We need a camera quadcopter for survey and roof-inspection crews. They run their own aircraft and pay for every repair, so a bad landing should cost them one part and a quarter of an hour on site, with hand tools. We must be able to sell them each part that wears or breaks, on its own, for years. Plan on 150 aircraft a year. I'd like parts and assembly to stay under 900 euros, without camera and battery.

It should be in the 650 mm class, motor to motor across the diagonal. It travels ready to fly in the back of an estate car, so keep it within 800 mm square over the turning propellers and 350 mm high. Aim for 1.8 kg ready to fly with a light camera, and full thrust of twice the weight. The crews already own three-cell 11.1 V, 5 Ah packs, 122 x 48 x 27 mm, with XT90 plugs; one pack should give ten minutes of hover with the light camera. The cameras are action cameras of 59 x 41 x 22 mm, from 75 to 200 g. The picture must stay level while the aircraft leans up to 25 degrees any way, with the camera aimed anywhere from straight down to the horizon. The pilot wants live pictures and flight data, and the aircraft must hold its position by satellite.

They fly in dry weather from grass and gravel, and touch down at up to 1 m/s. Plugging in the battery must never start a motor. We have milling, turning, sheet metal, routing and printing around us, and good suppliers for castings, mouldings, rubber, extrusions, composites, heat treatment, plating and circuit boards.

---

**What has to be lifted, and for how long**

The pack holds 11.1 V x 5 Ah = 55.5 Wh. If I use 80 % of it, ten minutes leaves about 260 W for hover, so disc area matters. The ideal power for a given lift is inversely proportional to propeller diameter. Eight-inch propellers would need a quarter more than ten-inch ones and bring ten minutes down to eight. Twelve-inch ones save power, but for the same thrust they turn slower and need about 1.2 times the torque. At 10 N a ten-inch propeller takes 0.165 N m, so the larger one takes 0.20, and the motor I have in mind peaks at 0.18. Ten inches it is, with 4.5 inches of pitch.

At 8,000 rpm four rotors give 10 N each, 40 N in all. That is twice the weight with the light camera but only 1.9 times with the heaviest, so the speed controllers limit them to 8,250 rpm, where they give 40 N x (8,250 / 8,000)² = 42.5 N. A bought 2213 stator wound for 1,100 rpm/V then has 8,250 / 1,100 = 7.5 V of back-EMF and draws about 20.7 A. With roughly 0.17 ohm in the path it needs 7.5 + 3.5 = 11.0 V, so full thrust is there only while the pack's resting voltage is above that. The motor's continuous rating is 0.12 N m: hover takes 0.08, and full throttle is for bursts.

**Arms that a crew can swap**

The cheapest frame on paper is one flat cross cut from sheet. Full thrust acts 247 mm outside the root clamp. A 16 mm aluminium tube with a 0.6 mm wall (I = 862 mm⁴) bends 0.9 mm there and bears 10.6 N x 247 mm / 108 mm³ = 24 MPa. A flat arm 28 mm wide would have to be 7.2 mm thick to be as stiff, with seven times the metal. It would also make a bent arm cost the whole frame.

So four straight tubes lie in an X between two plates, each held by two split clamps at radii of 42 and 75 mm. The lower halves are tapped, and long M2.5 screws stand in them as studs. The frame stays together while one arm slides out with its motor and speed controller. One locating screw at each end sets the arm's length and the motor's tilt. The discs span 714 mm, which fits the car, so I don't need folding joints.

Carbon plate weighs little more than half as much as aluminium at the same thickness, but 900 euros decides against it. The plates that carry load are laser-cut 7075, 2 mm thick, with 1.2 mm for the upper plate and the battery tray. The deck under the dome and the compass tab are phenolic laminate, because they lie by the aerials. The dome is vacuum-formed ASA, which needs one simple tool and lets the satellite signal through.

**Motors and propellers as spares**

Complete bought motors would be less work, but their makers change models, and the crews need bearings, shafts and bells for years. I buy the wound stators, magnets and bearings, and turn the base, bell and flux ring. The shaft is hardened stainless, 3.17 mm, in two bearings of 3.175 x 8 x 4, and an E-clip holds it against the thrust.

The propeller sits on a four-jaw collet under an M6 spinner. The thread is left-hand on the clockwise rotors, so drag tightens every spinner. Propellers are what crews break most, and 600 a year plus spares justifies two moulds for glass-filled nylon.

**Landing on gravel with a camera underneath**

At 1 m/s, 2 kg carries 1 J. If the gear gives about 5 mm, the peak is near 420 N, or 210 N a leg. Two splayed legs with long skids leave the space ahead free for the camera. Each skid is a 10 mm tube resting on rubber balls 118 mm either side of the leg. It bends with 105 N x 96 mm = 10 N m, or 256 MPa on 39 mm³. The 6061 of the other tubes yields at about 275, so the skids are 7075, at about 500.

Leg brackets, T-fittings, rail clips, the flight controller's case and the camera mount are printed in PA12. At 150 sets a year, moulds for so many different shapes would eat the budget.

**Keeping the picture level**

The camera hangs on two axes, each driven directly by a small brushless motor. Geared servos are cheaper, but their backlash shows in the picture. The camera's middle lies 5 mm from the tilt axis, so gravity on the heaviest one asks for 0.2 kg x 9.81 x 0.005 m = 0.01 N m, against 0.04 rated.

Sideways, the pitch motor counterweighs the camera. A 200 g camera adds 126 g x 22 mm = 2,770 g mm. Sliding the roll arm 8 mm on its screws, with some 300 g on it, takes back 2,400. The 370 left over ask for 0.004 N m at most. Roll reaches 45 degrees each way, with a dowel as a stop at 51. Pitch goes from 35 degrees behind straight down to 30 above the horizon.

Four silicone dampers separate the gimbal from the frame, and a pin through each catches it after 2.5 mm of stretch. Gimbal and battery tray both hang from two 10 mm rails on clips.

**Wiring**

The pack feeds a board between the plates, which carries a 125 A fuse. At full thrust the four motors draw 83 A, at which an 80 A fuse could blow in the air and drop the aircraft; this one is then loaded to two thirds. Each controller has its own 30 A fuse and a plug that is reached through a hatch in the lower plate. Power and signal leads run inside the arm tubes. Thin leads that would do harm in each other's sockets differ in connector series or in number of ways. The four controllers' signal leads don't; swapped, they would tip the aircraft over at take-off, so they must be numbered. The compass stands on its own tab, some 40 mm above the nearest power leads. No controller gets pulses until a lit switch on the upper plate has been pressed.

**Building and mending it**

Each motor is built and screwed to its mount, then clamped to its arm. The lower plate takes saddles, posts, legs and rails. The upper plate closes over the studs, the arms slide in and the nuts are tightened. Flight controller, compass, deck and dome follow, then gimbal, tray and battery. The propellers go on last, after set-up. To change an arm, a crew takes out the battery, draws the arm's plugs, slackens four nuts, takes out one screw and pulls. One arm also carries an aerial under a cable tie, which has to be cut.

**Check against the brief**

- 650 mm class: met, 650 mm.
- Room in the car: met, 714 of 800 mm square over the discs and 314 of 350 mm high.
- 1.8 kg: missed. My parts add up to an estimated 2.02 kg, partly the price of aluminium plates. Carbon ones would save only about half of the excess and strain the 900 euros, so I ask the buyer whether 2.02 kg will do.
- Twice the weight: to be tested. With a full pack I expect 42.5 N / 19.8 N = 2.1 with the light camera; the motors then take 0.175 N m, 3 % below their peak of 0.18, and need 11.0 V. The heaviest puts the balance 4.9 mm forward, so the front motors reach their limit first: 42.5 N / (1 + 4.9 / 230) = 41.6 N, or 1.97 times 21.1 N. That is missed until the battery can slide further back; thrust and torque are to be tested with that camera fitted.
- Ten minutes of hover: 0.8 x 55.5 Wh / 260 W gives 10 with the light camera, to be tested. Expect about 9 with the heaviest.
- The crews' packs: met, 48 mm wide between posts 54 apart and 27 high under 32 of room, with an XT90 socket.
- Camera level at 25 degrees of lean, from straight down to the horizon: met in reach, as pitch needs 25 of 35 degrees behind straight down and 115 of 120 ahead, and roll 25 of 45; how steady the picture is remains to be tested.
- Cameras from 75 to 200 g: met for motor torque; the clamp's strength is to be tested.
- Live picture, flight data and position hold: equipment fitted, to be tested.
- Touchdown at 1 m/s: to be tested. I estimate 270 MPa in the lower plate, and 410 in it at a clamp's corner, against 500.
- One part for a bad landing: not shown. The plate's corner is at 82 % of yield, the skid at 51 %, so the plate may bend first. It must be strengthened, or the leg made to give before it.
- An arm changed in a quarter of an hour: to be tested. Half of the nuts sit under the deck and need a slim spanner, and the rear arms' locating screws lie over the battery tray and need a short key.
- Each part that wears or breaks sold on its own: met for arms, legs, bearings, shafts and propellers. Missed for stators and magnets, which are bonded in and go with their base or bell. I ask the buyer whether a base with its stator, and a bell with its magnets, may each be one spare.
- No start on plugging in: provided for by the switch, to be tested.
- 900 euros: not costed. Aluminium instead of carbon, printed fittings and the formed dome serve it. Parts and assembly must be priced before release.

Some weak spots stay open. The motor bearings have only shields against grit; if gravel wears them fast, they need seals. In a short, the 125 A fuse blows later than one of 80 A would, and the leads have not yet been shown to stand it that long. That I don't accept untested: it must be shown before release. The rails let the battery slide back only 4 mm, which moves the balance 0.7 mm, while the heaviest camera moves it 126 g x 95 mm / 2,146 g = 5.6 mm forward, so the front motors work 2 per cent harder. The cure is 32 mm of slide, with longer rails and the rear hangers moved. With the camera aimed above the horizon, or at it while the aircraft leans forward, the front propellers enter a wide picture. Aimed straight down, a very wide lens may also catch the skids. The widest angle that clears both must be worked out and put to the buyer.

design.py (build123d, millimetres) builds the pieces and their assembly, and ends with product, the parts list, where each made piece names the folder of its shop programs. Its other words: bodies: what moves as one, the first standing still; joins: how the copies of a body hold; joints: a tree, each at 0 in the pose drawn; cables: drawn only; order: each copy with the way it comes from, and how far; show: about six seconds of the product at work; yearly: how many are made in a year; spec: the ratings, loads, sizes and flows of such a product; drives: what moves each axis; tools: tool points with their payload; balances: it walks, flies, swims or balances. Part 1 of 3:

FILE: design.py
"""Camera quadcopter, 650 mm class: tube arms, dome, T-legs and a two-axis gimbal. The nose points to -y."""

import math

from build123d import *


# Frame
MOTOR_R = 325  # centre to each rotor axis
ARM_Z = 218
ARM_ANGLES = (225, 315, 45, 135)  # near left, near right, far right, far left
PROP_ANGLES = (20, 48, -58, 53)
TUBE_D = 16
TUBE_WALL = 0.6  # of all tubes: aluminium of this wall weighs what 1 mm of carbon does
ARM_FROM, ARM_TO = 37, 353  # radii of the tube's ends
LEAD_SLOT_R, LEAD_SLOT_L, LEAD_SLOT_W = 228, 22, 9  # the controller's leads enter the tube here
SLOT_GROMMET_T, SLOT_GROMMET_LIP = 0.8, 1.5
END_HEAD, END_DEPTH, END_SKIN, END_RIB, END_RIBS = 3, 11, 1.2, 1.2, (2.4, 6.4, 10.4)  # ribbed plugs in the tubes' ends
CLAMP_W, CLAMP_H, CLAMP_T, CLAMP_SLIT, CLAMP_CORNER = 28, 22, 6, 0.6, 1
CLAMP_BOLT = 11  # each side of the tube; tightened to 0.25 N m, which grips an arm with 6 N m and does not dent it
CLAMP_CAP_T, CLAMP_EAR, CLAMP_BLEND = 2, 6.3, 2.5  # the rounded cap under each motor clamp
ROOT_CLAMPS = (42, 75)  # radii
ROOT_SCREW_L = 35
MOUNT_CLAMP = 24  # each side of the motor
LOCATING_HOLE = 2.55  # a screw through each outer saddle enters the tube, and sets the arm's length and the motor's tilt
PLATE_T, THIN_T = 2, 1.2
LOWER_Z = ARM_Z - CLAMP_H / 2 - PLATE_T  # underside of the lower plate
UPPER_Z = ARM_Z + CLAMP_H / 2  # underside of the upper plate
TOP_Z = UPPER_Z + THIN_T
UPPER_EDGE = ((63, 28), (68, 46), (46, 68), (26, 79))  # corners of one quarter
LOWER_EDGE = ((80, 22), (69, 30), (68, 46), (46, 68), (26, 79))
PLATE_CORNER, WINDOW_CORNER = 5, 3
END_WINDOW = (0, 55, 32, 20)  # x, y, width, length
CORNER_WINDOW = (29, 62, 16, 12)
UPPER_SLOT, UPPER_CENTRE = (34, 0, 10, 28), (0, 0, 28, 22)  # cable ways
LOWER_SLOT, LOWER_CENTRE = (37, 0, 8, 16), (0, 0, 52, 52)  # cable way, and the hatch for the power board's plugs
POST_D = 6
FRAME_POSTS = ((-15.5, -72), (15.5, -72), (0, -38), (0, 38), (-15.5, 72), (15.5, 72))
MOUNT_L, MOUNT_W, MOUNT_HOLE = 58, 30, 8
M25_HOLE, M3_HOLE = 2.7, 3.2
INSERT_D, SMALL_INSERT_D, INSERT_L = 4, 3.5, 4  # M3 and M2.5
PRINT_PLAY = 0.2
BREAK = 0.3  # lead-in of bores and shaft ends

# Flight motor, 12 slots and 14 poles; heights are from its mounting face
MOTOR_D = 27.5
BASE_H, BASE_CHAMFER = 4, 1.5
BASE_HOLES = ((8, 0), (-8, 0), (0, 9.5), (0, -9.5))  # the 16 x 19 M3 motor pattern
BASE_TURN = 45  # puts a lead notch in line with the arm
NOTCH_W, NOTCH_R = 7, 11.5  # four notches for air and leads
STEM_D, STEM_TOP, STEM_BORE, STEM_COLLAR = 10, 22.5, 7, 11.5  # bearing tube
BEARING_BORE, BEARING_D, BEARING_W, BEARING_RACE = 3.175, 8, 4, 4.6
BEARING_SEAT = BEARING_D - 0.01  # N7
BALL_D, BALL_CIRCLE = 1.6, 5.6
STATOR_D, STATOR_Z, STATOR_H, SLOTS = 22, 6.3, 13, 12
STATOR_YOKE, TOOTH_W, SHOE_T, SLOT_MOUTH = 12.4, 1.6, 0.8, 1.4
COIL_W, COIL_END, COIL_FROM, COIL_TO = 3.2, 1.7, 6.3, 9.9
RING_Z, RING_H, RING_BORE = 5, 16, 25.5
POLES, MAGNET_T, MAGNET_W = 14, 1.5, 4.2
SPIGOT_D, SPIGOT_L = RING_BORE + 0.04, 2  # knurled, and pressed into the flux ring
COMB_D, COMB_L, COMB_SLOT = RING_BORE - 0.3, 1.5, MAGNET_W + 0.1  # teeth on the spigot space the magnets while their adhesive sets
BELL_Z = RING_Z + RING_H
BELL_RIM, BELL_CONE, BELL_H, BELL_HUB = 1, 6.5, 7.5, 12  # heights from the flux ring's top
BELL_ROOM, BELL_FLAT, BELL_ROOF = 23, 16, 2  # hollow over the windings
VENTS, VENT_D, VENT_R = 5, 4, 8.8
SHAFT_D, SHAFT_FROM, SHAFT_TO = 3.17, -2, 40
# The shaft is pressed in from below, plain end first. The press tool turns it by its flat toward the set screw and stops on the bell's roof,
# which leaves the rotor 0.1 of end play. Each finished bell is balanced to G6.3 with putty between its magnets.
BELL_BORE = SHAFT_D - 0.02
GRUB_Z, GRUB_L, FLAT_R, FLAT_L = 4.7, 4, 1.3, 4  # an M3 set screw in the bell bears on the shaft's flat
GRUB_SPOT_D, GRUB_SPOT_R = 3.5, 6.2  # spot face in the cone, where the set screw's drill and tap start square
CLIP_GROOVE, CLIP_GROOVE_W, CLIP_D, CLIP_T = 2.3, 0.7, 6, 0.6  # DIN 6799 2.3
SHIM_D, SHIM_T = 4.6, 0.5

# Collet adapter and propeller
COLLET_Z, COLLET_L, COLLET_D, COLLET_CONE = 29, 22, 8.4, 6
COLLET_BORE, COLLET_DEPTH, COLLET_SLIT, COLLET_SLIT_L = 3.175, 12, 0.6, 11.5  # four jaws; taper and thread are greased, the shaft is dry
STUD_D, STUD_PITCH, STUD_THREAD = 6, 1, 9  # M6; left-hand on the clockwise rotors, so that drag tightens each spinner
CONE_Z, CONE_H, CONE_D, CONE_BORE = 29.5, 6.5, 12, 6.2
HUB_D, HUB_H, HUB_BORE, HUB_DRAFT = 13, 8, 6.1, 1
PROP_Z = CONE_Z + CONE_H + HUB_H / 2
BLADE_EDGE = 0.6  # each propeller is balanced by scraping its heavier blade; the trailing edge is the thinnest that the mould fills
BLADE = (  # 10 x 4.5 inch: radius, chord, angle, thickness, height of the leading edge
    (4, 9, 0, 4.4, -1.2), (14, 13, 15, 3.8, 1.2), (26, 20.5, 25, 3.2, 4), (40, 26, 24.4, 2.8, 5), (55, 28, 18.3, 2.5, 5),
    (70, 27, 14.5, 2.2, 4.8), (85, 24, 12, 2, 4.5), (100, 19.5, 10.3, 1.7, 4.2), (112, 14.5, 9.2, 1.5, 3.8), (121, 9.5, 8.5, 1.3, 3.4), (127, 4, 8.1, 1.1, 3))
SPINNER_Z = PROP_Z + HUB_H / 2
SPINNER_D, SPINNER_H, SPINNER_BARREL, SPINNER_TIP = 11.5, 18, 5, 2.4
SPINNER_THREAD, SPINNER_DRILL, TOMMY_D, TOMMY_Z = 10, 11.5, 2.5, 14.2  # tightened to 1.2 N m
TOMMY_SPOT_D, TOMMY_SPOT_R = 3, 2.7  # spot face in the nose, where the tommy hole's drill starts square

# Speed controller
ESC_L, ESC_W, ESC_H, ESC_R = 45, 24, 10, 267.5
PAD_L, PAD_W, PAD_T, PAD_CORNER, PAD_SQUEEZE = 30, 14, 2, 2, 0.6
ESC_Z = TUBE_D / 2 + PAD_T - PAD_SQUEEZE
TIE_W, TIE_T, TIE_HEAD = 2.5, 1, (4.7, 5, 3.6)
BULLET_D, BULLET_L, BULLET_SLEEVE = 3.5, 7, (4.4, 9)  # the motor's leads end in sleeved 3.5 mm bullet plugs
PHASE_YS, PHASE_H = (-5, 0, 5), 6  # their sockets in the controller's end

# Deck and dome
DECK_POST_L, DECK_PITCH = 25, 45
DECK_Z = TOP_Z + DECK_POST_L
DOME_Z = DECK_Z + PLATE_T
DECK_D = 132
DECK_SLOT, DECK_WINDOW = (44, 0, 16, 36), (0, 45, 40, 16)
DOME_R, DOME_CENTRE, DOME_H, DOME_WALL, DOME_BLEND = 58, 1, 57, 1.35, 2.8
CROWN_D, CROWN_DRAFT, CROWN_BLEND = 45, 25, 1.6
DOME_SCREW_R = 62.5
TAB_AT, TAB_L, TAB_W, TAB_CORNER, TAB_POST_L = (-38, -63.5), 44, 16, 4, 30
TAB_HOLES = ((0, TAB_W / 2 - TAB_CORNER), (0, TAB_CORNER - TAB_W / 2))  # two posts, one behind the other, keep the compass's heading
COMPASS, COMPASS_X = (24, 14, 3.5), -26
GPS = (36, 36, 9)  # in the middle of the deck
RECEIVER, RECEIVER_X = (22, 38, 12), 52  # on the right of the upper plate
WHISKER_D, ARM_TIE_R = 1.2, 195  # the receiver's two aerials; one is tied behind the near left arm

# Thin leads: the JST series and the pins of each, which are the same at both its ends. Leads that would do harm in each other's sockets differ
# in series or in number of ways. SH takes cores to 0.8 and 1 A, GH 0.8 to 1 and 1 A, PH 0.9 to 1.5 and 2 A
PLUGS = {
    "flight supply": ("PH", ("+5V", "GND", "BATTERY_SENSE")), "gimbal supply": ("PH", ("VGIMBAL", "GND")), "sender supply": ("PH", ("VSENDER", "GND")),
    **{axis: ("GH", tuple(f"{axis.upper()}_{phase}" for phase in "UVW")) for axis in ("pitch", "roll")},
    **{name: ("GH", ("VSYS", "GND", f"{name.upper()}_TX", f"{name.upper()}_RX")) for name in ("radio", "gps", "receiver")},
    "compass": ("GH", ("VSYS", "GND", "SCL", "SDA")), **{f"esc {n}": ("SH", (f"MOTOR{n}", "GND")) for n in range(1, 5)},
    "gimbal signal": ("SH", ("TILT", "GND", "LEAN")), "gyro": ("SH", ("+3V3", "GND", "SCL", "SDA")), "safety": ("SH", ("BUTTON", "GND", "LAMP_PLUS", "LAMP_MINUS"))}
PORT_H = {"SH": 1.5, "GH": 2.1, "PH": 3}  # middle of a lying socket over its board
PH_H = 6  # height of an upright PH socket

# Flight controller
BOARD_T, SPACER_L = 1.6, 3
CASE_W, CASE_L, CASE_H, CASE_WALL, CASE_SEAM, CASE_CORNER = 35, 75, 17, 1.2, 6.5, 3.5
CASE_PAD, CASE_PAD_T, CASE_PAD_AT = 10, 4, (11, 29)  # the case floats on four pads, 2 clear of posts and screw heads
CASE_Z = TOP_Z + CASE_PAD_T
FLIGHT_W, FLIGHT_L = 32, 72
FLIGHT_HOLES = [(x, y) for y in (-31.5, 31.5) for x in (-12, 12)]
FLIGHT_SIDE_PORTS = {"esc 1": (-1, -16.5), "compass": (-1, -8), "radio": (-1, 2), "esc 4": (-1, 16.5),
                     "esc 2": (1, -16.5), "gimbal signal": (1, -9.6), "gps": (1, -0.8), "receiver": (1, 8.8), "esc 3": (1, 16.5)}  # side and y of each socket
FLIGHT_END_PORTS, USB_X = {"flight supply": (-1, 0), "safety": (1, 4.5)}, -4  # end and x
SIDE_PORT_WINDOW, END_PORT_WINDOW = (41, 5.5), (19, 6.5)
BUZZER_AT, SOUND_HOLE, SOUND_HOLES, SOUND_R = (0, 24), 1.8, 6, 3
SAFETY_AT, SAFETY_D, SAFETY_L, SAFETY_BEZEL, SAFETY_BUTTON, SAFETY_NUT = (0, 72), 8, 12, (10, 1.5), (5.5, 2), (10, 2)  # lit arming button, M8 x 0.75
BOSS_D, PILOT_22, HOLE_22, HEAD_22 = 6, 1.7, 2.4, 4.6  # for 2.2 mm tapping screws
PILOT_29 = 2.3

# Power board; it hangs from the upper plate with its fuses upward and its sockets toward the hatch
POWER_W, POWER_L, POWER_CORNER, POWER_HOLE, POWER_POST_L = 48, 50, 8, (10.5, 20.5), 10
POWER_Z = UPPER_Z - POWER_POST_L
POWER_FACE = POWER_Z - BOARD_T
XT30, XT30_AT, XT30_PITCH = (10, 10.2, 5.2), (17, 5), 5  # the plug of each speed controller; plus is the outer pin
XT30_BASE, XT30_NOSE, XT30_SHROUD, XT30_PIN, XT30_HOLE = 4, 5, 0.7, (1.6, 3), 1.8
BATTERY_PADS, BATTERY_LEAD_HOLE = ((6.5, 12), (-6.5, 12)), 3.3  # plus, minus
BATTERY_LEAD_D, ESC_LEAD_D = 4, 2.6  # 12 and 16 AWG silicone wire
BATTERY_TIE_Y, BATTERY_TIE_W = 31, 2 * BATTERY_PADS[0][0] + BATTERY_LEAD_D  # the battery's leads are tied under the lower plate
POWER_PORTS = {"flight supply": (-7.5, -14), "gimbal supply": (-0.5, -21), "sender supply": (7.5, -14)}

# Landing gear
SPLAY = 16.5
SKID_X, SKID_L, SKID_D = 113.5, 242, 10
CAP_D, CAP_Y, CAP_GRIP, CAP_NECK, CAP_NECK_D = 18, 118, 0.8, 9, 13
SKID_Z = CAP_D / 2
LEG_FROM, LEG_TO = 7, 199  # along the leg from the skid's axis
LEG_TOP = (LOWER_Z - SKID_Z) / math.cos(math.radians(SPLAY))
BRACKET_X = SKID_X - LEG_TOP * math.sin(math.radians(SPLAY))
BRACKET_EDGE = ((-11, 0), (26, 0), (26, -11), (18, -20), (-5, -20), (-11, -9))  # cheek, about the leg's axis at the plate
BRACKET_W, CHEEK_T, BRACKET_WEB, BRACKET_BLEND = 38, 9, 5, 6
BRACKET_HOLES = [(x, y) for x in (-5, 19) for y in (-14.5, 14.5)]
SOCKET_D, SOCKET_L = 22, 35
PINCH_AT, PINCH_OUT, PINCH_W, PINCH_EAR, PINCH_SLIT, PINCH_SLIT_L = 29, 12.5, 11, 9, 1.6, 18
NUT_POCKET, SMALL_NUT_POCKET = (5.8, 2.5), (5.3, 2)  # across flats and depth, for M3 and M2.5 nuts
TEE_D, TEE_H, TEE_SKID_D, TEE_L, TEE_SLIT = 20, 30, 14.5, 44, 1.2
TEE_BOLTS = ((-11.5, 26), (11.5, 26), (-11.5, 9), (11.5, 9))
TEE_EAR_D, TEE_EAR_W, TEE_WEB = 7, 16, 5

# Rails
RAIL_D, RAIL_X, RAIL_Z, RAIL_FROM, RAIL_L = 10, 30, 188, -127, 225  # 10 mm rails at 60 mm centres
HANGER_Y, HANGER_W, HANGER_T, HANGER_SCREW, HANGER_DEPTH = 50, 23, 7, 7.5, 8.5
GROMMET_HOLE, GROMMET_WEB, GROMMET_D, GROMMET_LIP, GROMMET_BORE = 14, 1.5, 18, 2, 9.4  # stretched over the rail
RAIL_CLIP_D, RAIL_CLIP_T, RAIL_CLIP_OUT, RAIL_CLIP_FOOT, RAIL_CLIP_DEPTH = 15, 8, 9.5, 20, 9.5
RAIL_PINCH_AT, RAIL_PINCH_W, RAIL_PINCH_TOP, RAIL_PINCH_SLIT = 9, 8, 13.5, 1.5  # slackened to slide the battery until the aircraft balances
CLIP_X = RAIL_X + RAIL_CLIP_OUT
CLIP_Z = RAIL_Z - RAIL_CLIP_FOOT

# Battery
TRAY_Y, TRAY_L, TRAY_POST_Y, TRAY_POST_L, TRAY_EAR = 60, 120, 30, 25, 12
TRAY_Z = CLIP_Z - TRAY_POST_L - THIN_T
TRAY_WINDOW = (22, 0, 22, 30)
BATTERY = (122, 48, 27)  # packs to 32 high pass under the rail hangers
BATTERY_Z = TRAY_Z + THIN_T + PAD_T - PAD_SQUEEZE
STRAP_W, STRAP_T = 20, 1.5
XT90, XT90_AT, XT90_PITCH = (15, 21, 10), (62, 66, 190), 11  # each half as mated
XT90_NOSE, XT90_SHROUD = 10, 1
PLUG_GRIP = 0.02  # a side, of each plug in its socket
BALANCE, BALANCE_AT, BALANCE_TILT = (17, 12, 6), (109, 50, 154), 25

# Gimbal
ROLL_Z, PITCH_Y = 96, -95
GIMBAL_CLIPS = (-120, -30)
DAMPER_X, DAMPER_YS = 40, (-104, -50)
DAMPER_D, DAMPER_GAP, DAMPER_NECK, DAMPER_LIP, DAMPER_LIP_T, DAMPER_BORE, DAMPER_ROOM = 15, 14, 8, 11.5, 2, 5, 7.4
CRADLE_Z = CLIP_Z - PLATE_T  # underside of the upper damper plate
SLING_Z = CRADLE_Z - DAMPER_GAP - PLATE_T  # underside of the lower one
# A pin through each damper hangs free until the damper has stretched by DROP_TRAVEL, and then carries the gimbal on its washer
DROP_D, DROP_HEAD, DROP_COLLAR, DROP_TRAVEL, DROP_TIP = 3, (10, 1), (DAMPER_BORE + 0.3, 4), 2.5, 1.3
DROP_WASHER = (9, 0.8)  # ISO 7093 M3; like the pin's head, it is wider than the plates' holes
DAMPER_L = DAMPER_GAP + 2 * (PLATE_T + DAMPER_LIP_T)
DROP_GROOVE = DAMPER_L + DROP_TRAVEL + DROP_WASHER[1]  # under the pin's head
DROP_L = DROP_GROOVE + CLIP_GROOVE_W + DROP_TIP
CRADLE_EDGE = ((46, -126), (49, -97), (34, -92), (34, -61), (49, -57), (46, -24), (22, -24), (16, -42))  # one half
SLING_EDGE = ((22, -76), (35, -115), (51, -106), (29, -68), (51, -52), (39, -41), (21, -48), (18, -29))  # one half
CRADLE_WINDOW, SLING_WINDOW = (0, -82, 46, 48), (0, -60, 22, 18)
GIMBAL_TIE_AT, GIMBAL_TIE_W, GIMBAL_TIE_H = (29, -68), 8, 2.3  # the gimbal's loops are tied to the upper damper plate
GIMBAL_W, GIMBAL_L, GIMBAL_Y = 32, 68, -82  # its board
GIMBAL_HOLES = [(x, y) for y in (-30, 30) for x in (-12, 12)]
GIMBAL_SIDE_PORTS, GIMBAL_END_PORTS = {"gyro": 5.5, "pitch": 14, "roll": 22.5}, {"gimbal signal": 4.6, "gimbal supply": -3.6}
GUARD_T, GUARD_TOP, GUARD_BASE, GUARD_FOOT, GUARD_H, GUARD_BEND, GUARD_L, GUARD_Y, GUARD_HOLE = 1.5, 14, 24, 34, 15, 2, 34, -98, 30.5
GUARD_SCREW_Y = 11
GUARD_SLANT = math.atan2(GUARD_H - GUARD_T, GUARD_BASE - GUARD_TOP)
POST_Y, POST_T = -38, 6  # front face and thickness of the gimbal post
POST_HEAD, POST_NECK, POST_DISC, POST_BLEND, POST_SCREW, POST_THREAD, POST_TIP = (30, 11), 17, 30, 3, 10, 7, 8.5
POST_SLOT, POST_SLOT_X, POST_SLOT_Z = (16, 4.4), 3.5, 32.5
STOP_D, STOP_L, STOP_Z = 4, 30, 20.5  # a dowel in the post stops the roll arm at 51 degrees each way
STOP_HOLE = STOP_D - 0.02
GIMBAL_MOTOR_D, GIMBAL_MOTOR_H, GIMBAL_BASE_H, GIMBAL_THREAD, GIMBAL_BORE = 35, 21, 5, 4.5, 5
ROTOR_HOLES = ((6, 0), (-6, 0), (0, 6), (0, -6))  # M3 on a 12 mm circle
ROLL_ARM_T, ROLL_ARM_W, ROLL_ARM_BEND, ROLL_ARM_DISC, ROLL_ARM_HOLE = 3, 22, 4, 29, 6
ROLL_ARM_TAIL, ROLL_ARM_CORNER, BALANCE_SHIFT = 26, 2, (-3, 8)  # the arm slides on its two screws to balance cameras of 74 to 200 g
ROLL_FACE_Y = POST_Y - GIMBAL_MOTOR_H
PITCH_BASE_X = 42
PITCH_FACE_X = PITCH_BASE_X - GIMBAL_MOTOR_H
CAMERA, CAMERA_X, CAMERA_BACK, CAMERA_CORNER = (59, 41, 22), -22, 6, 2  # action camera; from here on, about the crossing of the gimbal's axes
LENS_X, LENS_D, LENS_H = -9.5, 19, 3.5
DISPLAY, DISPLAY_X, DISPLAY_Z = (19, 0.6, 11), -39.5, -9
BUTTON_D, BUTTON_X = 6.5, -25.8
VIDEO_PLUG, VIDEO_PLUG_X = (18, 9, 6), -39
MINI_USB = (6.8, 3, 5.5)  # the plug's shell
CARRIER_T, CARRIER_FROM, CARRIER_WALL, CARRIER_WALL_W, CARRIER_HUB, CARRIER_SEAT = 4, -27, 5, 30, 22, 6.5
FRAME_W, FRAME_T, FRAME_GAP, FRAME_SCREW_Y, FRAME_BOSS, FRAME_DEPTH = 25, 2, 2, 24.5, 8, 8  # the clamp round the lens, tightened to 0.1 N m; it also grips a thinner camera
GYRO_W, GYRO_L, GYRO_T, GYRO_HOLE_Y, GYRO_BOSS = 16, 30, 1, 11.5, 3
GYRO_PORT_Y = 4.5
COVER_W, COVER_L, COVER_STEP, COVER_TOP, COVER_H, COVER_WALL = 25, 38, 6.5, (21, 20), 14, 1.2

# Radios
RADIO, RADIO_Y = (12, 36, 24), -76
AERIAL_D, AERIAL_TIP, AERIAL_Y, AERIAL_Z = 6, -137, -68, 181
SENDER_AT, SENDER_OUT = 81, 20  # along the right leg, and off its axis
SENDER, SENDER_PLUG_D, SENDER_PLUG_L, SENDER_CLIP_H = (11, 18, 24), 6, 14, 9
SENDER_AERIAL = (14, 12)  # the radome of its stub aerial
SMA_D, SMA_PITCH, SMA_L = 6.35, 0.706, 4  # the aerial is screwed to an SMA jack, 1/4-36
SENDER_LOCK_D, SENDER_LOCK_PITCH, SENDER_LOCK_L = 5, 0.5, 4  # the sender is screwed to its plug, an M5 circular connector
SENDER_COLLAR, SENDER_MOUTH = (7.5, 1.5), 5.6  # the plug snaps into its clip between its collar and its coupling nut

ON_FLOOR = (Align.CENTER, Align.CENTER, Align.MIN)
HANGING = (Align.CENTER, Align.CENTER, Align.MAX)


def whole(half):
    """The corners of a right half, and their mirror images."""
    return [*half, *[(-x, y) for x, y in reversed(half)]]


def all_round(quarter):
    return whole([*[(x, -y) for x, y in reversed(quarter)], *quarter])


def polar(radius, angle, side=0):
    """The point at that radius along an arm, and to its left."""
    c, s = math.cos(math.radians(angle)), math.sin(math.radians(angle))
    return (radius * c - side * s, radius * s + side * c)


ROOT_BOLTS = [polar(r, a, side) for a in ARM_ANGLES for r in ROOT_CLAMPS for side in (-CLAMP_BOLT, CLAMP_BOLT)]
ROOT_LOCATORS = [polar(ROOT_CLAMPS[1], a) for a in ARM_ANGLES]
MOUNT_BOLTS = [(x, y) for x in (-MOUNT_CLAMP, MOUNT_CLAMP) for y in (-CLAMP_BOLT, CLAMP_BOLT)]
MOTOR_SCREWS = [polar(x, BASE_TURN, y) for x, y in BASE_HOLES]
DECK_POSTS = all_round([(DECK_PITCH / 2, DECK_PITCH / 2)])
DOME_SCREWS = [polar(DOME_SCREW_R, a) for a in ARM_ANGLES]
TAB_POSTS = [(TAB_AT[0] + x, TAB_AT[1] + y) for x, y in TAB_HOLES]
POWER_HOLES = all_round([POWER_HOLE])
BATTERY_TIE_HOLES = whole([((BATTERY_TIE_W + TIE_T) / 2, BATTERY_TIE_Y)])
GIMBAL_TIE_HOLES = [(GIMBAL_TIE_AT[0], GIMBAL_TIE_AT[1] + side * (GIMBAL_TIE_W + TIE_T) / 2) for side in (-1, 1)]
QUARTERS = [tuple(math.copysign(1, v) for v in polar(1, a)) for a in ARM_ANGLES]  # the signs of x and y along each arm
ESC_PINS = [[(sx * (XT30_AT[0] + out * XT30_PITCH / 2), sy * XT30_AT[1]) for out in (1, -1)] for sx, sy in QUARTERS]  # plus, minus
BRACKET_SCREWS = [(side * (BRACKET_X + x), y) for side in (1, -1) for x, y in BRACKET_HOLES]
HANGERS = [(x, y) for x in (-RAIL_X, RAIL_X) for y in (-HANGER_Y, HANGER_Y)]
HANGER_SCREWS = [(x + dx, y) for x, y in HANGERS for dx in (-HANGER_SCREW, HANGER_SCREW)]
TRAY_POSTS = [(x, y) for x in (-CLIP_X, CLIP_X) for y in (-TRAY_POST_Y, TRAY_POST_Y)]
CRADLE_SCREWS = [(x, y) for x in (-CLIP_X, CLIP_X) for y in GIMBAL_CLIPS]
DAMPERS = [(x, y) for x in (-DAMPER_X, DAMPER_X) for y in DAMPER_YS]
GIMBAL_SCREWS = [(x, GIMBAL_Y + y) for x, y in GIMBAL_HOLES]
GUARD_SCREWS = [(x, GUARD_Y + GUARD_SCREW_Y) for x in (-GUARD_HOLE, GUARD_HOLE)]
POST_SCREWS = [(x, POST_Y + POST_T / 2) for x in (-POST_SCREW, POST_SCREW)]
FRAME_SCREWS = [(LENS_X, y) for y in (-FRAME_SCREW_Y, FRAME_SCREW_Y)]
GYRO_HOLES = [(0, -GYRO_HOLE_Y), (0, GYRO_HOLE_Y)]
GYRO_SCREWS = [(LENS_X, y) for _, y in GYRO_HOLES]
CARRIER_TOP = CAMERA_BACK + CARRIER_T
CAMERA_FACE = CAMERA_BACK - CAMERA[2]
CAMERA_END = CAMERA_X + CAMERA[0] / 2


# Plates

def flat_plate(outline, holes, windows=(), thickness=PLATE_T):
    """A plate on z = 0. holes: (diameter, places); windows: (x, y, width, length), each with its mirror image across x = 0."""
    with BuildPart() as plate:
        with BuildSketch():
            add(outline)
            for x, y, width, length in windows:
                with Locations(*sorted({(x, y), (-x, y)})):
                    RectangleRounded(width, length, WINDOW_CORNER, mode=Mode.SUBTRACT)
            for diameter, places in holes:
                with Locations(*places):
                    Circle(diameter / 2, mode=Mode.SUBTRACT)
        extrude(amount=thickness)
    return plate.part


def rounded_outline(corners, radius):
    with BuildSketch() as outline:
        Polygon(*corners, align=None)
        fillet(outline.vertices(), radius)
    return outline.sketch


def fore_and_aft(window):
    x, y, *size = window
    return [(x, -y, *size), (x, y, *size)]


def make_upper_plate():
    holes = [(M25_HOLE, ROOT_BOLTS), (M3_HOLE, [*FRAME_POSTS, *DECK_POSTS, *TAB_POSTS, *POWER_HOLES]), (SAFETY_D + 0.2, [SAFETY_AT])]
    return flat_plate(rounded_outline(all_round(UPPER_EDGE), PLATE_CORNER), holes, [*fore_and_aft(END_WINDOW), UPPER_SLOT, UPPER_CENTRE], THIN_T)


def make_lower_plate():
    holes = [(M25_HOLE, [*ROOT_BOLTS, *ROOT_LOCATORS]), (M3_HOLE, [*FRAME_POSTS, *BRACKET_SCREWS, *HANGER_SCREWS, *BATTERY_TIE_HOLES])]
    windows = [*fore_and_aft(END_WINDOW), *fore_and_aft(CORNER_WINDOW), LOWER_SLOT, LOWER_CENTRE]
    return flat_plate(rounded_outline(all_round(LOWER_EDGE), PLATE_CORNER), holes, windows)


def make_mount_plate():
    holes = [(M25_HOLE, [*MOUNT_BOLTS, (MOUNT_CLAMP, 0)]), (M3_HOLE, MOTOR_SCREWS), (MOUNT_HOLE, [(0, 0)])]
    return flat_plate(RectangleRounded(MOUNT_L, MOUNT_W, WINDOW_CORNER), holes)


def make_deck():
    return flat_plate(Circle(DECK_D / 2), [(M3_HOLE, [*DOME_SCREWS, *DECK_POSTS])], [DECK_SLOT, *fore_and_aft(DECK_WINDOW)])


def make_compass_tab():
    return flat_plate(Pos(TAB_CORNER - TAB_L / 2, 0) * RectangleRounded(TAB_L, TAB_W, TAB_CORNER), [(M3_HOLE, TAB_HOLES)])


def make_battery_tray():
    side, tip = BATTERY[1] / 2, TRAY_POST_Y + TRAY_EAR / 2
    quarter = [(TRAY_L / 2, side), (CLIP_X + TRAY_EAR, side), (CLIP_X + TRAY_EAR / 3, tip), (CLIP_X - TRAY_EAR / 3, tip), (CLIP_X - TRAY_EAR, side)]
    return flat_plate(rounded_outline(all_round(quarter), WINDOW_CORNER), [(M3_HOLE, TRAY_POSTS)], [TRAY_WINDOW], THIN_T)


def make_upper_damper_plate():
    holes = [(M25_HOLE, [*GIMBAL_SCREWS, *GUARD_SCREWS]), (M3_HOLE, [*CRADLE_SCREWS, *GIMBAL_TIE_HOLES]), (DAMPER_NECK, DAMPERS)]
    return flat_plate(rounded_outline(whole(CRADLE_EDGE), WINDOW_CORNER), holes, [CRADLE_WINDOW])


def make_lower_damper_plate():
    return flat_plate(rounded_outline(whole(SLING_EDGE), PLATE_CORNER), [(M3_HOLE, POST_SCREWS), (DAMPER_NECK, DAMPERS)], [SLING_WINDOW])


def make_foam_pad():
    return flat_plate(RectangleRounded(PAD_L, PAD_W, PAD_CORNER), [], thickness=PAD_T)


def make_battery_pad():
    """Covers the tray under the whole pack"""
    return flat_plate(RectangleRounded(TRAY_L, BATTERY[1], WINDOW_CORNER), [], thickness=PAD_T)


def make_case_pad():
    return flat_plate(RectangleRounded(CASE_PAD, CASE_PAD, PAD_CORNER), [], thickness=CASE_PAD_T)


# Tubes and clamps

def tube(diameter, length):
    with BuildPart() as piece:
        with BuildSketch():
            Circle(diameter / 2)
            Circle(diameter / 2 - TUBE_WALL, mode=Mode.SUBTRACT)
        extrude(amount=length)
    return piece.part


LOCATING_HOLES = ((ROOT_CLAMPS[1], -1), (MOTOR_R + MOUNT_CLAMP, 1))  # radius, and the side of the tube: below, above


def make_arm_tube():
    with BuildPart() as arm:
        with BuildSketch(Plane.YZ.offset(ARM_FROM)):
            Circle(TUBE_D / 2)
            Circle(TUBE_D / 2 - TUBE_WALL, mode=Mode.SUBTRACT)
        extrude(amount=ARM_TO - ARM_FROM)
        with BuildSketch(), Locations((LEAD_SLOT_R, 0)):
            SlotOverall(LEAD_SLOT_L, LEAD_SLOT_W)
        extrude(amount=TUBE_D, mode=Mode.SUBTRACT)
        with Locations(*[(r, 0, side * TUBE_D / 2) for r, side in LOCATING_HOLES]):
            Cylinder(LOCATING_HOLE / 2, TUBE_D / 2, mode=Mode.SUBTRACT)
    return arm.part


def make_leg_tube():
    return tube(TUBE_D, LEG_TO - LEG_FROM)


def make_skid():
    return tube(SKID_D, SKID_L)


def make_rail():
    return tube(RAIL_D, RAIL_L)


def clamp_block(hole, places):
    with BuildPart() as clamp:
        with BuildSketch() as outline:
            with Locations((0, CLAMP_SLIT / 2)):
                Rectangle(CLAMP_W, (CLAMP_H - CLAMP_SLIT) / 2, align=(Align.CENTER, Align.MIN))
            fillet(outline.vertices(), CLAMP_CORNER)
            Circle(TUBE_D / 2, mode=Mode.SUBTRACT)
        extrude(amount=CLAMP_T / 2, both=True)
        with Locations(Plane.XZ), Locations(*[(x, 0) for x in places]):
            Hole(hole / 2)
    return clamp.part


def make_clamp_half():
    return clamp_block(M25_HOLE, (-CLAMP_BOLT, CLAMP_BOLT))


def make_clamp_saddle():
    """Tapped M2.5 right through, so that it is screwed to its plate before the tube comes; the middle hole takes the locating screw."""
    return clamp_block(2.5, (-CLAMP_BOLT, 0, CLAMP_BOLT))


def make_clamp_cap():
    with BuildPart() as cap:
        with BuildSketch() as outline:
            Circle(TUBE_D / 2 + CLAMP_CAP_T)
            Rectangle(CLAMP_W, 2 * CLAMP_EAR)
            with Locations((0, CLAMP_SLIT / 2)):
                Rectangle(2 * CLAMP_W, CLAMP_H, align=(Align.CENTER, Align.MIN), mode=Mode.INTERSECT)
            fillet(outline.vertices().filter_by(lambda v: CLAMP_EAR / 2 < v.Y and 1 < abs(v.X) < CLAMP_BOLT), CLAMP_BLEND)
            fillet(outline.vertices().filter_by(lambda v: abs(v.X) > CLAMP_BOLT), CLAMP_CORNER / 2)
            Circle(TUBE_D / 2, mode=Mode.SUBTRACT)
        extrude(amount=CLAMP_T / 2, both=True)
        with Locations(Plane.XZ), Locations((-CLAMP_BOLT, 0), (CLAMP_BOLT, 0)):
            Hole(M25_HOLE / 2)
    return cap.part


# Flight motor

def turned(profile):
    """The solid of a half section, given as (radius, height) corners."""
    with BuildPart() as piece:
        with BuildSketch(Plane.XZ):
            Polygon(*profile, align=None)
        revolve(axis=Axis.Z)
    return piece.part


def make_motor_base():
    rim, seat, stem, step = MOTOR_D / 2, BEARING_SEAT / 2, STEM_D / 2, STEM_BORE / 2
    with BuildPart() as base:
        add(turned([(seat + BREAK, 0), (rim - BASE_CHAMFER, 0), (rim, BASE_CHAMFER), (rim, BASE_H), (STEM_COLLAR / 2, BASE_H), (STEM_COLLAR / 2, STATOR_Z),
                    (stem, STATOR_Z), (stem, STEM_TOP - BREAK), (stem - BREAK, STEM_TOP), (seat + BREAK, STEM_TOP), (seat, STEM_TOP - BREAK),
                    (seat, STEM_TOP - BEARING_W), (step, STEM_TOP - BEARING_W), (step, BEARING_W), (seat, BEARING_W), (seat, BREAK)]))
        with BuildSketch(), PolarLocations(NOTCH_R + NOTCH_W / 2, 4):
            SlotCenterToCenter(NOTCH_W, NOTCH_W)
        extrude(amount=BASE_H, mode=Mode.SUBTRACT)
        with Locations(*MOTOR_SCREWS):
            Cylinder(3 / 2, BASE_H, align=ON_FLOOR, mode=Mode.SUBTRACT)  # M3
    return base.part


def make_stator_core():
    with BuildPart() as core:
        with BuildSketch():
            Circle(STATOR_D / 2)
            Circle(STATOR_D / 2 - SHOE_T, mode=Mode.SUBTRACT)
            with PolarLocations(STATOR_D / 2, SLOTS, 180 / SLOTS):
                Rectangle(3 * SHOE_T, SLOT_MOUTH, mode=Mode.SUBTRACT)
            with PolarLocations(STATOR_D / 4, SLOTS):
                Rectangle(STATOR_D / 2 - SHOE_T, TOOTH_W)
            Circle(STATOR_YOKE / 2)
            Circle(STEM_D / 2 + 0.02, mode=Mode.SUBTRACT)  # room for the adhesive
        extrude(amount=STATOR_H)
    return core.part


def make_winding():
    with BuildPart() as coil:
        with BuildSketch(Plane.YZ.offset(COIL_FROM)), Locations((0, STATOR_H / 2)):
            RectangleRounded(COIL_W, STATOR_H + 2 * COIL_END, COIL_W / 2 - 0.2)
            Rectangle(TOOTH_W, STATOR_H, mode=Mode.SUBTRACT)
        extrude(amount=COIL_TO - COIL_FROM)
    with BuildPart() as winding:
        with PolarLocations(0, SLOTS):
            add(coil.part)
        with BuildSketch(Plane.XY.offset(STATOR_H + 0.2)):  # the links from coil to coil
            Circle(COIL_FROM + 0.5)
            Circle(COIL_FROM - 0.5, mode=Mode.SUBTRACT)
        extrude(amount=1)
    return winding.part


def ring(bore, outside, height):
    with BuildPart() as piece:
        Cylinder(outside / 2, height, align=ON_FLOOR)
        Hole(bore / 2)
    return piece.part


def make_bearing_inner():
    with BuildPart() as inner:
        add(ring(BEARING_BORE, BEARING_RACE, BEARING_W))
        with Locations((0, 0, BEARING_W / 2)):
            Torus(BALL_CIRCLE / 2, BALL_D / 2 + 0.02, mode=Mode.SUBTRACT)
    return inner.part


def make_bearing_outer():
    with BuildPart() as outer:
        add(ring(BEARING_RACE + 0.1, BEARING_D, BEARING_W))
        with Locations((0, 0, BEARING_W / 2)):
            Torus(BALL_CIRCLE / 2, BALL_D / 2)  # the row of balls
        with Locations((0, 0, 0), (0, 0, BEARING_W)):
            Cylinder(STEM_BORE / 2 - 0.1, 2 * BREAK, mode=Mode.SUBTRACT)  # the shields lie below the faces
    return outer.part


def make_shim():
    return ring(M3_HOLE, SHIM_D, SHIM_T)


def make_flux_ring():
    bore, rim = RING_BORE / 2, MOTOR_D / 2
    return turned([(bore, 0), (rim, 0), (rim, RING_H), (bore + BREAK, RING_H), (bore, RING_H - BREAK)])


def make_magnet():
    with BuildPart() as magnet:
        with BuildSketch():
            Circle(RING_BORE / 2 - 0.02)
            Circle(RING_BORE / 2 - MAGNET_T, mode=Mode.SUBTRACT)
            Rectangle(MOTOR_D, MAGNET_W, align=(Align.MIN, Align.CENTER), mode=Mode.INTERSECT)
        extrude(amount=STATOR_H)
    return magnet.part


def make_bell():
    bore, spigot, room, comb, tips = BELL_BORE / 2, SPIGOT_D / 2, BELL_ROOM / 2, COMB_D / 2, -SPIGOT_L - COMB_L
    with BuildPart() as bell:
        add(turned([(bore, BELL_ROOF + BREAK), (bore + BREAK, BELL_ROOF), (BELL_FLAT / 2, BELL_ROOF), (room, 0.5), (room, tips), (comb, tips), (comb, -SPIGOT_L),
                    (spigot, BREAK - SPIGOT_L), (spigot, 0), (MOTOR_D / 2, 0), (MOTOR_D / 2, BELL_RIM), (BELL_HUB / 2, BELL_CONE), (BELL_HUB / 2, BELL_H),
                    (bore + BREAK, BELL_H), (bore, BELL_H - BREAK)]))
        with BuildSketch(Plane.XY.offset(tips)), PolarLocations(room, POLES):
            Rectangle(COMB_SLOT, COMB_SLOT)
        extrude(amount=COMB_L, mode=Mode.SUBTRACT)
        with PolarLocations(VENT_R, VENTS):
            Hole(VENT_D / 2)
        with Locations(Plane.YZ), Locations((0, GRUB_Z)):
            Cylinder(3 / 2, MOTOR_D, align=HANGING, mode=Mode.SUBTRACT)  # M3
        with Locations(Plane.YZ.offset(-GRUB_SPOT_R)), Locations((0, GRUB_Z)):
            Cylinder(GRUB_SPOT_D / 2, MOTOR_D, align=HANGING, mode=Mode.SUBTRACT)
    return bell.part


def make_motor_shaft():
    r, groove = SHAFT_D / 2, CLIP_GROOVE / 2
    with BuildPart() as shaft:
        add(turned([(0, SHAFT_FROM), (r - BREAK, SHAFT_FROM), (r, SHAFT_FROM + BREAK), (r, -CLIP_GROOVE_W), (groove, -CLIP_GROOVE_W), (groove, 0), (r, 0),
                    (r, SHAFT_TO - BREAK), (r - BREAK, SHAFT_TO), (0, SHAFT_TO)]))
        with Locations((-FLAT_R, 0, BELL_Z + GRUB_Z)):
            Box(SHAFT_D, SHAFT_D, FLAT_L, align=(Align.MAX, Align.CENTER, Align.CENTER), mode=Mode.SUBTRACT)
    return shaft.part


def make_e_clip():
    with BuildPart() as clip:
        with BuildSketch():
            Circle(CLIP_D / 2)
            Circle(CLIP_GROOVE / 2, mode=Mode.SUBTRACT)
            Rectangle(CLIP_D, 0.85 * CLIP_GROOVE, align=(Align.MIN, Align.CENTER), mode=Mode.SUBTRACT)
        extrude(amount=CLIP_T)
    return clip.part


# Propeller and its adapter

def drill_point(diameter):
    return diameter / 2 / math.tan(math.radians(59))


def cone_radius(height):
    """Of the collet's taper, that far above its foot."""
    return COLLET_D / 2 - (COLLET_D - STUD_D) / 2 * height / COLLET_CONE


def make_collet():
    bore, stud = COLLET_BORE / 2, STUD_D / 2
    with BuildPart() as collet:
        add(turned([(bore + BREAK, 0), (COLLET_D / 2, 0), (stud, COLLET_CONE), (stud, COLLET_L - 0.7), (stud - 0.7, COLLET_L), (0, COLLET_L),
                    (0, COLLET_DEPTH + drill_point(COLLET_BORE)), (bore, COLLET_DEPTH), (bore, BREAK)]))
        with PolarLocations(0, 2, angular_range=180):
            Box(2 * COLLET_D, COLLET_SLIT, COLLET_SLIT_L, align=ON_FLOOR, mode=Mode.SUBTRACT)
    return collet.part


CONE_SEAT = COLLET_CONE * (COLLET_D - CONE_BORE) / (COLLET_D - STUD_D) - (CONE_Z - COLLET_Z)  # height of the taper in the ring


def make_cone_ring():
    rim = CONE_D / 2
    return turned([(cone_radius(CONE_Z - COLLET_Z), 0), (rim - 1, 0), (rim, 1), (rim, CONE_H), (CONE_BORE / 2, CONE_H), (CONE_BORE / 2, CONE_SEAT)])


SPINNER_ARC = ((SPINNER_H - SPINNER_BARREL) ** 2 + (SPINNER_D - SPINNER_TIP) ** 2 / 4) / (SPINNER_D - SPINNER_TIP)  # tangent to the barrel


def make_spinner():
    rim, stud, core = SPINNER_D / 2, STUD_D / 2, (STUD_D - STUD_PITCH) / 2
    with BuildPart() as spinner:
        with BuildSketch(Plane.XZ):
            with BuildLine():
                Polyline((SPINNER_TIP / 2, SPINNER_H), (0, SPINNER_H), (0, SPINNER_DRILL), (core, SPINNER_DRILL), (core, SPINNER_THREAD),
                         (stud, SPINNER_THREAD), (stud, 0), (rim, 0), (rim, SPINNER_BARREL))
                RadiusArc((rim, SPINNER_BARREL), (SPINNER_TIP / 2, SPINNER_H), -SPINNER_ARC)
            make_face()
        revolve(axis=Axis.Z)
        with Locations(Plane.YZ), Locations((0, TOMMY_Z)):
            Hole(TOMMY_D / 2)  # for the tommy bar
        with Locations(Plane.YZ.offset(TOMMY_SPOT_R)), Locations((0, TOMMY_Z)):
            Cylinder(TOMMY_SPOT_D / 2, SPINNER_D, align=ON_FLOOR, mode=Mode.SUBTRACT)
    return spinner.part


def blade_section(radius, chord, angle, thickness, lead, hand):
    """A round-nosed, flat-bottomed aerofoil, thickest a third of the way back."""
    half, drop = hand * chord / 2 * math.cos(math.radians(angle)), chord * math.sin(math.radians(angle))

    def spot(back, height):
        """That share of the chord behind the nose, and that far over the chord."""
        return (half * (1 - 2 * back), lead - back * drop + height)

    with BuildSketch(Plane.YZ.offset(radius)) as section:
        with BuildLine():
            Bezier(spot(0, 0), spot(0, 0.8 * thickness), spot(0.45, 1.3 * thickness), spot(1, BLADE_EDGE / 2))
            Line(spot(1, BLADE_EDGE / 2), spot(1, -BLADE_EDGE / 2))
            Bezier(spot(1, -BLADE_EDGE / 2), spot(0.1, -0.15 * thickness), spot(0, -0.35 * thickness), spot(0, 0))
        make_face()
    return section.sketch


def propeller(hand):
    """hand 1 lifts when it turns anticlockwise, seen from above."""
    with BuildPart() as blade:
        loft([blade_section(*row, hand) for row in BLADE])
    parting, slope = BLADE[0][4], math.tan(math.radians(HUB_DRAFT))
    with BuildPart() as prop:
        add(turned([(0, -HUB_H / 2), (HUB_D / 2 - slope * (HUB_H / 2 + parting), -HUB_H / 2), (HUB_D / 2, parting),
                    (HUB_D / 2 - slope * (HUB_H / 2 - parting), HUB_H / 2), (0, HUB_H / 2)]))
        with PolarLocations(0, 2):
            add(blade.part)
        Hole(HUB_BORE / 2)
    return prop.part


def make_propeller_ccw():
    return propeller(1)


def make_propeller_cw():
    return propeller(-1)


# Dome

def dome_form(inset):
    """The solid under the dome's outer face, or under a face that far inside it, with a slab below the brim."""
    radius, brim, top, lean = DOME_R - inset, DOME_WALL - inset, DOME_H - inset, math.tan(math.radians(CROWN_DRAFT))
    crown = CROWN_D / 2 - inset * math.tan(math.radians(45 - CROWN_DRAFT / 2))
    with BuildSketch(Plane.XZ) as section:
        with Locations((0, DOME_CENTRE)):
            Circle(radius)
        Rectangle(DECK_D, top, align=(Align.MIN, Align.MIN), mode=Mode.INTERSECT)
        Polygon((0, 0), (crown + lean * 10, top - 10), (crown, top), (0, top), align=None)
        Polygon((0, -PLATE_T), (DECK_D, -PLATE_T), (DECK_D, brim), (0, brim), align=None)
        corners = section.vertices().filter_by(lambda v: 1 < v.X < DECK_D / 2).sort_by(Axis.X)
        fillet(corners[0], CROWN_BLEND - inset)
        fillet(corners[1], CROWN_BLEND + inset)
        fillet(corners[-1], DOME_BLEND - DOME_WALL + inset)
    return revolve(section.sketch, Axis.Z)


def make_dome():
    outside, inside = dome_form(0), dome_form(DOME_WALL)
    with BuildPart() as dome:
        add(outside)
        Cylinder(DECK_D / 2, 2 * DOME_H, align=ON_FLOOR, mode=Mode.INTERSECT)
        add(inside, mode=Mode.SUBTRACT)
        with Locations(*DOME_SCREWS):
            Hole(M3_HOLE / 2)
    return dome.part


# Flight controller's case

def make_flight_tray():
    with BuildPart() as tray:
        with BuildSketch():
            RectangleRounded(CASE_W, CASE_L, CASE_CORNER)
        extrude(amount=CASE_SEAM)
        with BuildSketch(Plane.XY.offset(CASE_WALL)):
            RectangleRounded(CASE_W - 2 * CASE_WALL, CASE_L - 2 * CASE_WALL, CASE_CORNER - CASE_WALL)
        extrude(amount=CASE_SEAM, mode=Mode.SUBTRACT)
        with Locations(*FLIGHT_HOLES):
            Cylinder(BOSS_D / 2, CASE_SEAM, align=ON_FLOOR)
            with Locations((0, 0, 1)):
                Cylinder(PILOT_22 / 2, CASE_SEAM, align=ON_FLOOR, mode=Mode.SUBTRACT)
    return tray.part


LID_SEAT = BOARD_T + 3.2  # where the screws bear, above the seam


def make_flight_lid():
    height = CASE_H - CASE_SEAM
    with BuildPart() as lid:
        with BuildSketch(Plane.XY.offset(0.2)):
            RectangleRounded(CASE_W, CASE_L, CASE_CORNER)
        extrude(amount=height - 0.2)
        chamfer(lid.edges().group_by(Axis.Z)[-1], 0.8)
        with BuildSketch():
            RectangleRounded(CASE_W - 2 * CASE_WALL, CASE_L - 2 * CASE_WALL, CASE_CORNER - CASE_WALL)
        extrude(amount=height - CASE_WALL, mode=Mode.SUBTRACT)
        with Locations((0, 0, BOARD_T)), Locations(*FLIGHT_HOLES):
            Cylinder(HEAD_22 / 2 + 1, height - BOARD_T - 1, align=ON_FLOOR)
        with Locations((0, 0, height)), Locations(*FLIGHT_HOLES):
            CounterBoreHole(HOLE_22 / 2, HEAD_22 / 2, height - LID_SEAT)
        Box(2 * CASE_W, SIDE_PORT_WINDOW[0], BOARD_T + SIDE_PORT_WINDOW[1], align=ON_FLOOR, mode=Mode.SUBTRACT)
        with Locations((0, -CASE_L / 2), (0, CASE_L / 2)):
            Box(END_PORT_WINDOW[0], 4 * CASE_WALL, BOARD_T + END_PORT_WINDOW[1], align=ON_FLOOR, mode=Mode.SUBTRACT)
        with Locations(BUZZER_AT), PolarLocations(SOUND_R, SOUND_HOLES):
            Hole(SOUND_HOLE / 2)
    return lid.part


# Circuit boards

def make_power_board():
    holes = [(M3_HOLE, POWER_HOLES), (BATTERY_LEAD_HOLE, BATTERY_PADS), (XT30_HOLE, sum(ESC_PINS, []))]
    return flat_plate(RectangleRounded(POWER_W, POWER_L, POWER_CORNER), holes, thickness=BOARD_T)


def make_flight_board():
    return flat_plate(RectangleRounded(FLIGHT_W, FLIGHT_L, 2), [(HOLE_22, FLIGHT_HOLES)], thickness=BOARD_T)


def make_gimbal_board():
    return flat_plate(RectangleRounded(GIMBAL_W, GIMBAL_L, 2), [(M25_HOLE, GIMBAL_HOLES)], thickness=BOARD_T)


def make_gyro_board():
    return flat_plate(RectangleRounded(GYRO_W, GYRO_L, 2), [(HOLE_22, GYRO_HOLES)], thickness=GYRO_T)


# Landing gear

ALONG_LEG = Rot(0, -SPLAY, 0)
PINCH = ALONG_LEG * Pos(-PINCH_OUT, 0, -PINCH_AT) * Rot(90, 0, 0)

def make_leg_bracket():
    with BuildPart() as bracket:
        with BuildSketch(Plane.XZ) as cheek:
            Polygon(*BRACKET_EDGE, align=None)
            fillet(cheek.vertices().filter_by(lambda v: v.Y < -1), BRACKET_BLEND)
        extrude(amount=BRACKET_W / 2, both=True)
        with Locations((0, 0, -BRACKET_WEB)):
            Box(2 * BRACKET_W, BRACKET_W - 2 * CHEEK_T, SOCKET_L, align=HANGING, mode=Mode.SUBTRACT)
        with Locations(ALONG_LEG * Pos(0, 0, -SOCKET_L)):
            Cylinder(SOCKET_D / 2, SOCKET_L + SOCKET_D, align=ON_FLOOR)
        with BuildSketch(Plane(PINCH)):
            Circle(PINCH_EAR / 2)
            Rectangle(PINCH_OUT, PINCH_EAR, align=(Align.MIN, Align.CENTER))
        extrude(amount=PINCH_W / 2, both=True)
        with Locations(PINCH):
            Cylinder(PINCH_EAR / 2, PINCH_W / 2 + NUT_POCKET[1], align=HANGING)
        split(bisect_by=Plane.XY, keep=Keep.BOTTOM)
        with Locations(ALONG_LEG * Pos(0, 0, -SOCKET_L)):
            Cylinder((TUBE_D + PRINT_PLAY) / 2, SOCKET_L - (LEG_TOP - LEG_TO), align=ON_FLOOR, mode=Mode.SUBTRACT)
            Cone(TUBE_D / 2 + 0.6, TUBE_D / 2, 0.6, align=ON_FLOOR, mode=Mode.SUBTRACT)
            Box(SOCKET_D, PINCH_SLIT, PINCH_SLIT_L, align=(Align.MAX, Align.CENTER, Align.MIN), mode=Mode.SUBTRACT)
        with Locations(PINCH):
            Cylinder(M3_HOLE / 2 + 0.1, PINCH_W, mode=Mode.SUBTRACT)
            with Locations((0, 0, PINCH_W)):
                Cylinder(PINCH_EAR / 2 - 0.8, PINCH_W, mode=Mode.SUBTRACT)  # seat for the head
        with BuildSketch(Plane(PINCH).offset(-PINCH_W / 2)):
            RegularPolygon(NUT_POCKET[0] / 2, 6, major_radius=False)
        extrude(amount=-PINCH_W, mode=Mode.SUBTRACT)
        with Locations(*BRACKET_HOLES):
            Cylinder(INSERT_D / 2, 2 * INSERT_L, align=HANGING, mode=Mode.SUBTRACT)
    return bracket.part


def make_tee():
    with BuildPart() as tee:
        Cylinder(TEE_D / 2, TEE_H, align=ON_FLOOR)
        with BuildSketch(Plane.XZ):
            Circle(TEE_SKID_D / 2)
        extrude(amount=TEE_L / 2, both=True)
        with BuildSketch(Plane.YZ):
            Polygon(*whole([(TEE_L / 2 - 2, 0), (TEE_BOLTS[1][0] + 2, TEE_BOLTS[1][1])]), align=None)
        extrude(amount=TEE_WEB / 2, both=True)
        with BuildSketch(Plane.YZ), Locations(*TEE_BOLTS):
            Circle(TEE_EAR_D / 2)
        extrude(amount=TEE_EAR_W / 2, both=True)
        with Locations((0, 0, LEG_FROM)):
            Cylinder(TUBE_D / 2, TEE_H, align=ON_FLOOR, mode=Mode.SUBTRACT)
        with Locations(Plane.XZ):
            Hole(SKID_D / 2)
        with Locations(Plane.YZ), Locations(*TEE_BOLTS):
            Hole(M25_HOLE / 2 + 0.1)
        Box(TEE_SLIT, TEE_L, TEE_H, align=ON_FLOOR, mode=Mode.SUBTRACT)  # down to the skid, so that the bolts pinch both tubes
    return tee.part


def make_skid_cap():
    with BuildPart() as cap:
        Sphere(CAP_D / 2)
        Cylinder(CAP_NECK_D / 2, CAP_NECK, align=HANGING)
        with Locations((0, 0, SKID_L / 2 - CAP_Y)):
            Cylinder((SKID_D - CAP_GRIP) / 2, CAP_D, align=HANGING, mode=Mode.SUBTRACT)
    return cap.part


# Rails

def make_rail_hanger():
    drop = LOWER_Z - RAIL_Z
    with BuildPart() as hanger:
        with BuildSketch():
            Circle(HANGER_W / 2 - 0.5)
            Polygon(*whole([(HANGER_W / 2 - 0.5, 0), (HANGER_W / 2, drop)]), align=None)
        extrude(amount=HANGER_T / 2, both=True)
        Hole(GROMMET_HOLE / 2)
        with Locations((0, 0, (HANGER_T + GROMMET_WEB) / 2), (0, 0, -(HANGER_T + GROMMET_WEB) / 2)):
            Cylinder(GROMMET_D / 2 + 0.4, HANGER_T, mode=Mode.SUBTRACT)
        with Locations(Plane.XZ.offset(-drop)), Locations((-HANGER_SCREW, 0), (HANGER_SCREW, 0)):
            Cylinder(PILOT_29 / 2, HANGER_DEPTH, align=ON_FLOOR, mode=Mode.SUBTRACT)
    return hanger.part


def make_grommet():
    with BuildPart() as grommet:
        with Locations((0, 0, (GROMMET_WEB + GROMMET_LIP) / 2), (0, 0, -(GROMMET_WEB + GROMMET_LIP) / 2)):
            Cylinder(GROMMET_D / 2, GROMMET_LIP)
        fillet(grommet.edges().filter_by(GeomType.CIRCLE), 0.4 * GROMMET_LIP)
        Cylinder(GROMMET_HOLE / 2, GROMMET_WEB)
        Hole(GROMMET_BORE / 2)
    return grommet.part


def make_rail_clip():
    inner, outer = RAIL_CLIP_OUT - RAIL_CLIP_T / 2, RAIL_CLIP_OUT + RAIL_CLIP_T / 2
    with BuildPart() as clip:
        with BuildSketch():
            Circle(RAIL_CLIP_D / 2)
            Polygon((0, 0), (0, -RAIL_CLIP_D / 2 + 1), (inner, -RAIL_CLIP_FOOT + 4), (inner, -RAIL_CLIP_FOOT), (outer, -RAIL_CLIP_FOOT), (outer, -RAIL_D / 2),
                    (RAIL_D / 2, RAIL_D / 2), align=None)
            with Locations((-SMALL_NUT_POCKET[1] / 2, 0)):
                RectangleRounded(RAIL_PINCH_W + SMALL_NUT_POCKET[1], RAIL_PINCH_TOP, 1, align=(Align.CENTER, Align.MIN))
            Circle(RAIL_D / 2, mode=Mode.SUBTRACT)
            Rectangle(RAIL_PINCH_SLIT, RAIL_PINCH_TOP, align=(Align.CENTER, Align.MIN), mode=Mode.SUBTRACT)
        extrude(amount=RAIL_CLIP_T / 2, both=True)
        with Locations(Plane.YZ), Locations((RAIL_PINCH_AT, 0)):
            Hole((M25_HOLE + PRINT_PLAY) / 2)
        with BuildSketch(Plane.YZ.offset(-RAIL_PINCH_W / 2)), Locations((RAIL_PINCH_AT, 0)):
            RegularPolygon(SMALL_NUT_POCKET[0] / 2, 6, major_radius=False)
        extrude(amount=-RAIL_PINCH_W, mode=Mode.SUBTRACT)
        with Locations(Plane.XZ.offset(RAIL_CLIP_FOOT)), Locations((RAIL_CLIP_OUT, 0)):
            Cylinder(INSERT_D / 2, RAIL_CLIP_DEPTH, align=HANGING, mode=Mode.SUBTRACT)
    return clip.part


# Gimbal

def make_damper():
    gap, neck, lip = DAMPER_GAP / 2, DAMPER_NECK / 2, DAMPER_LIP / 2
    end, bore = DAMPER_L / 2, DAMPER_BORE / 2
    with BuildPart() as damper:
        with BuildSketch(Plane.XZ):
            with BuildLine():
                for way in (1, -1):
                    Polyline(*[(r, way * z) for r, z in ((lip, gap), (neck, gap), (neck, gap + PLATE_T), (lip, gap + PLATE_T), (lip, end - 1), (lip - 1, end),
                                                         (bore, end), (bore, gap - 2))])
                ThreePointArc((lip, gap), (DAMPER_D / 2, 0), (lip, -gap))
                ThreePointArc((bore, gap - 2), (DAMPER_ROOM / 2, 0), (bore, 2 - gap))
            make_face()
        revolve(axis=Axis.Z)
    return damper.part


def make_drop_pin():
    """Hangs from the underside of its head; the collar is a push fit in the damper's upper neck."""
    shank, groove, head, collar = DROP_D / 2, CLIP_GROOVE / 2, DROP_HEAD[0] / 2, DROP_COLLAR[0] / 2
    return turned([(0, -DROP_L), (shank - BREAK, -DROP_L), (shank, BREAK - DROP_L), (shank, DROP_TIP - DROP_L), (groove, DROP_TIP - DROP_L), (groove, -DROP_GROOVE),
                   (shank, -DROP_GROOVE), (shank, shank - collar - DROP_COLLAR[1]), (collar, -DROP_COLLAR[1]), (collar, 0), (head, 0), (head, DROP_HEAD[1]),
                   (0, DROP_HEAD[1])])


POST_H = SLING_Z - ROLL_Z
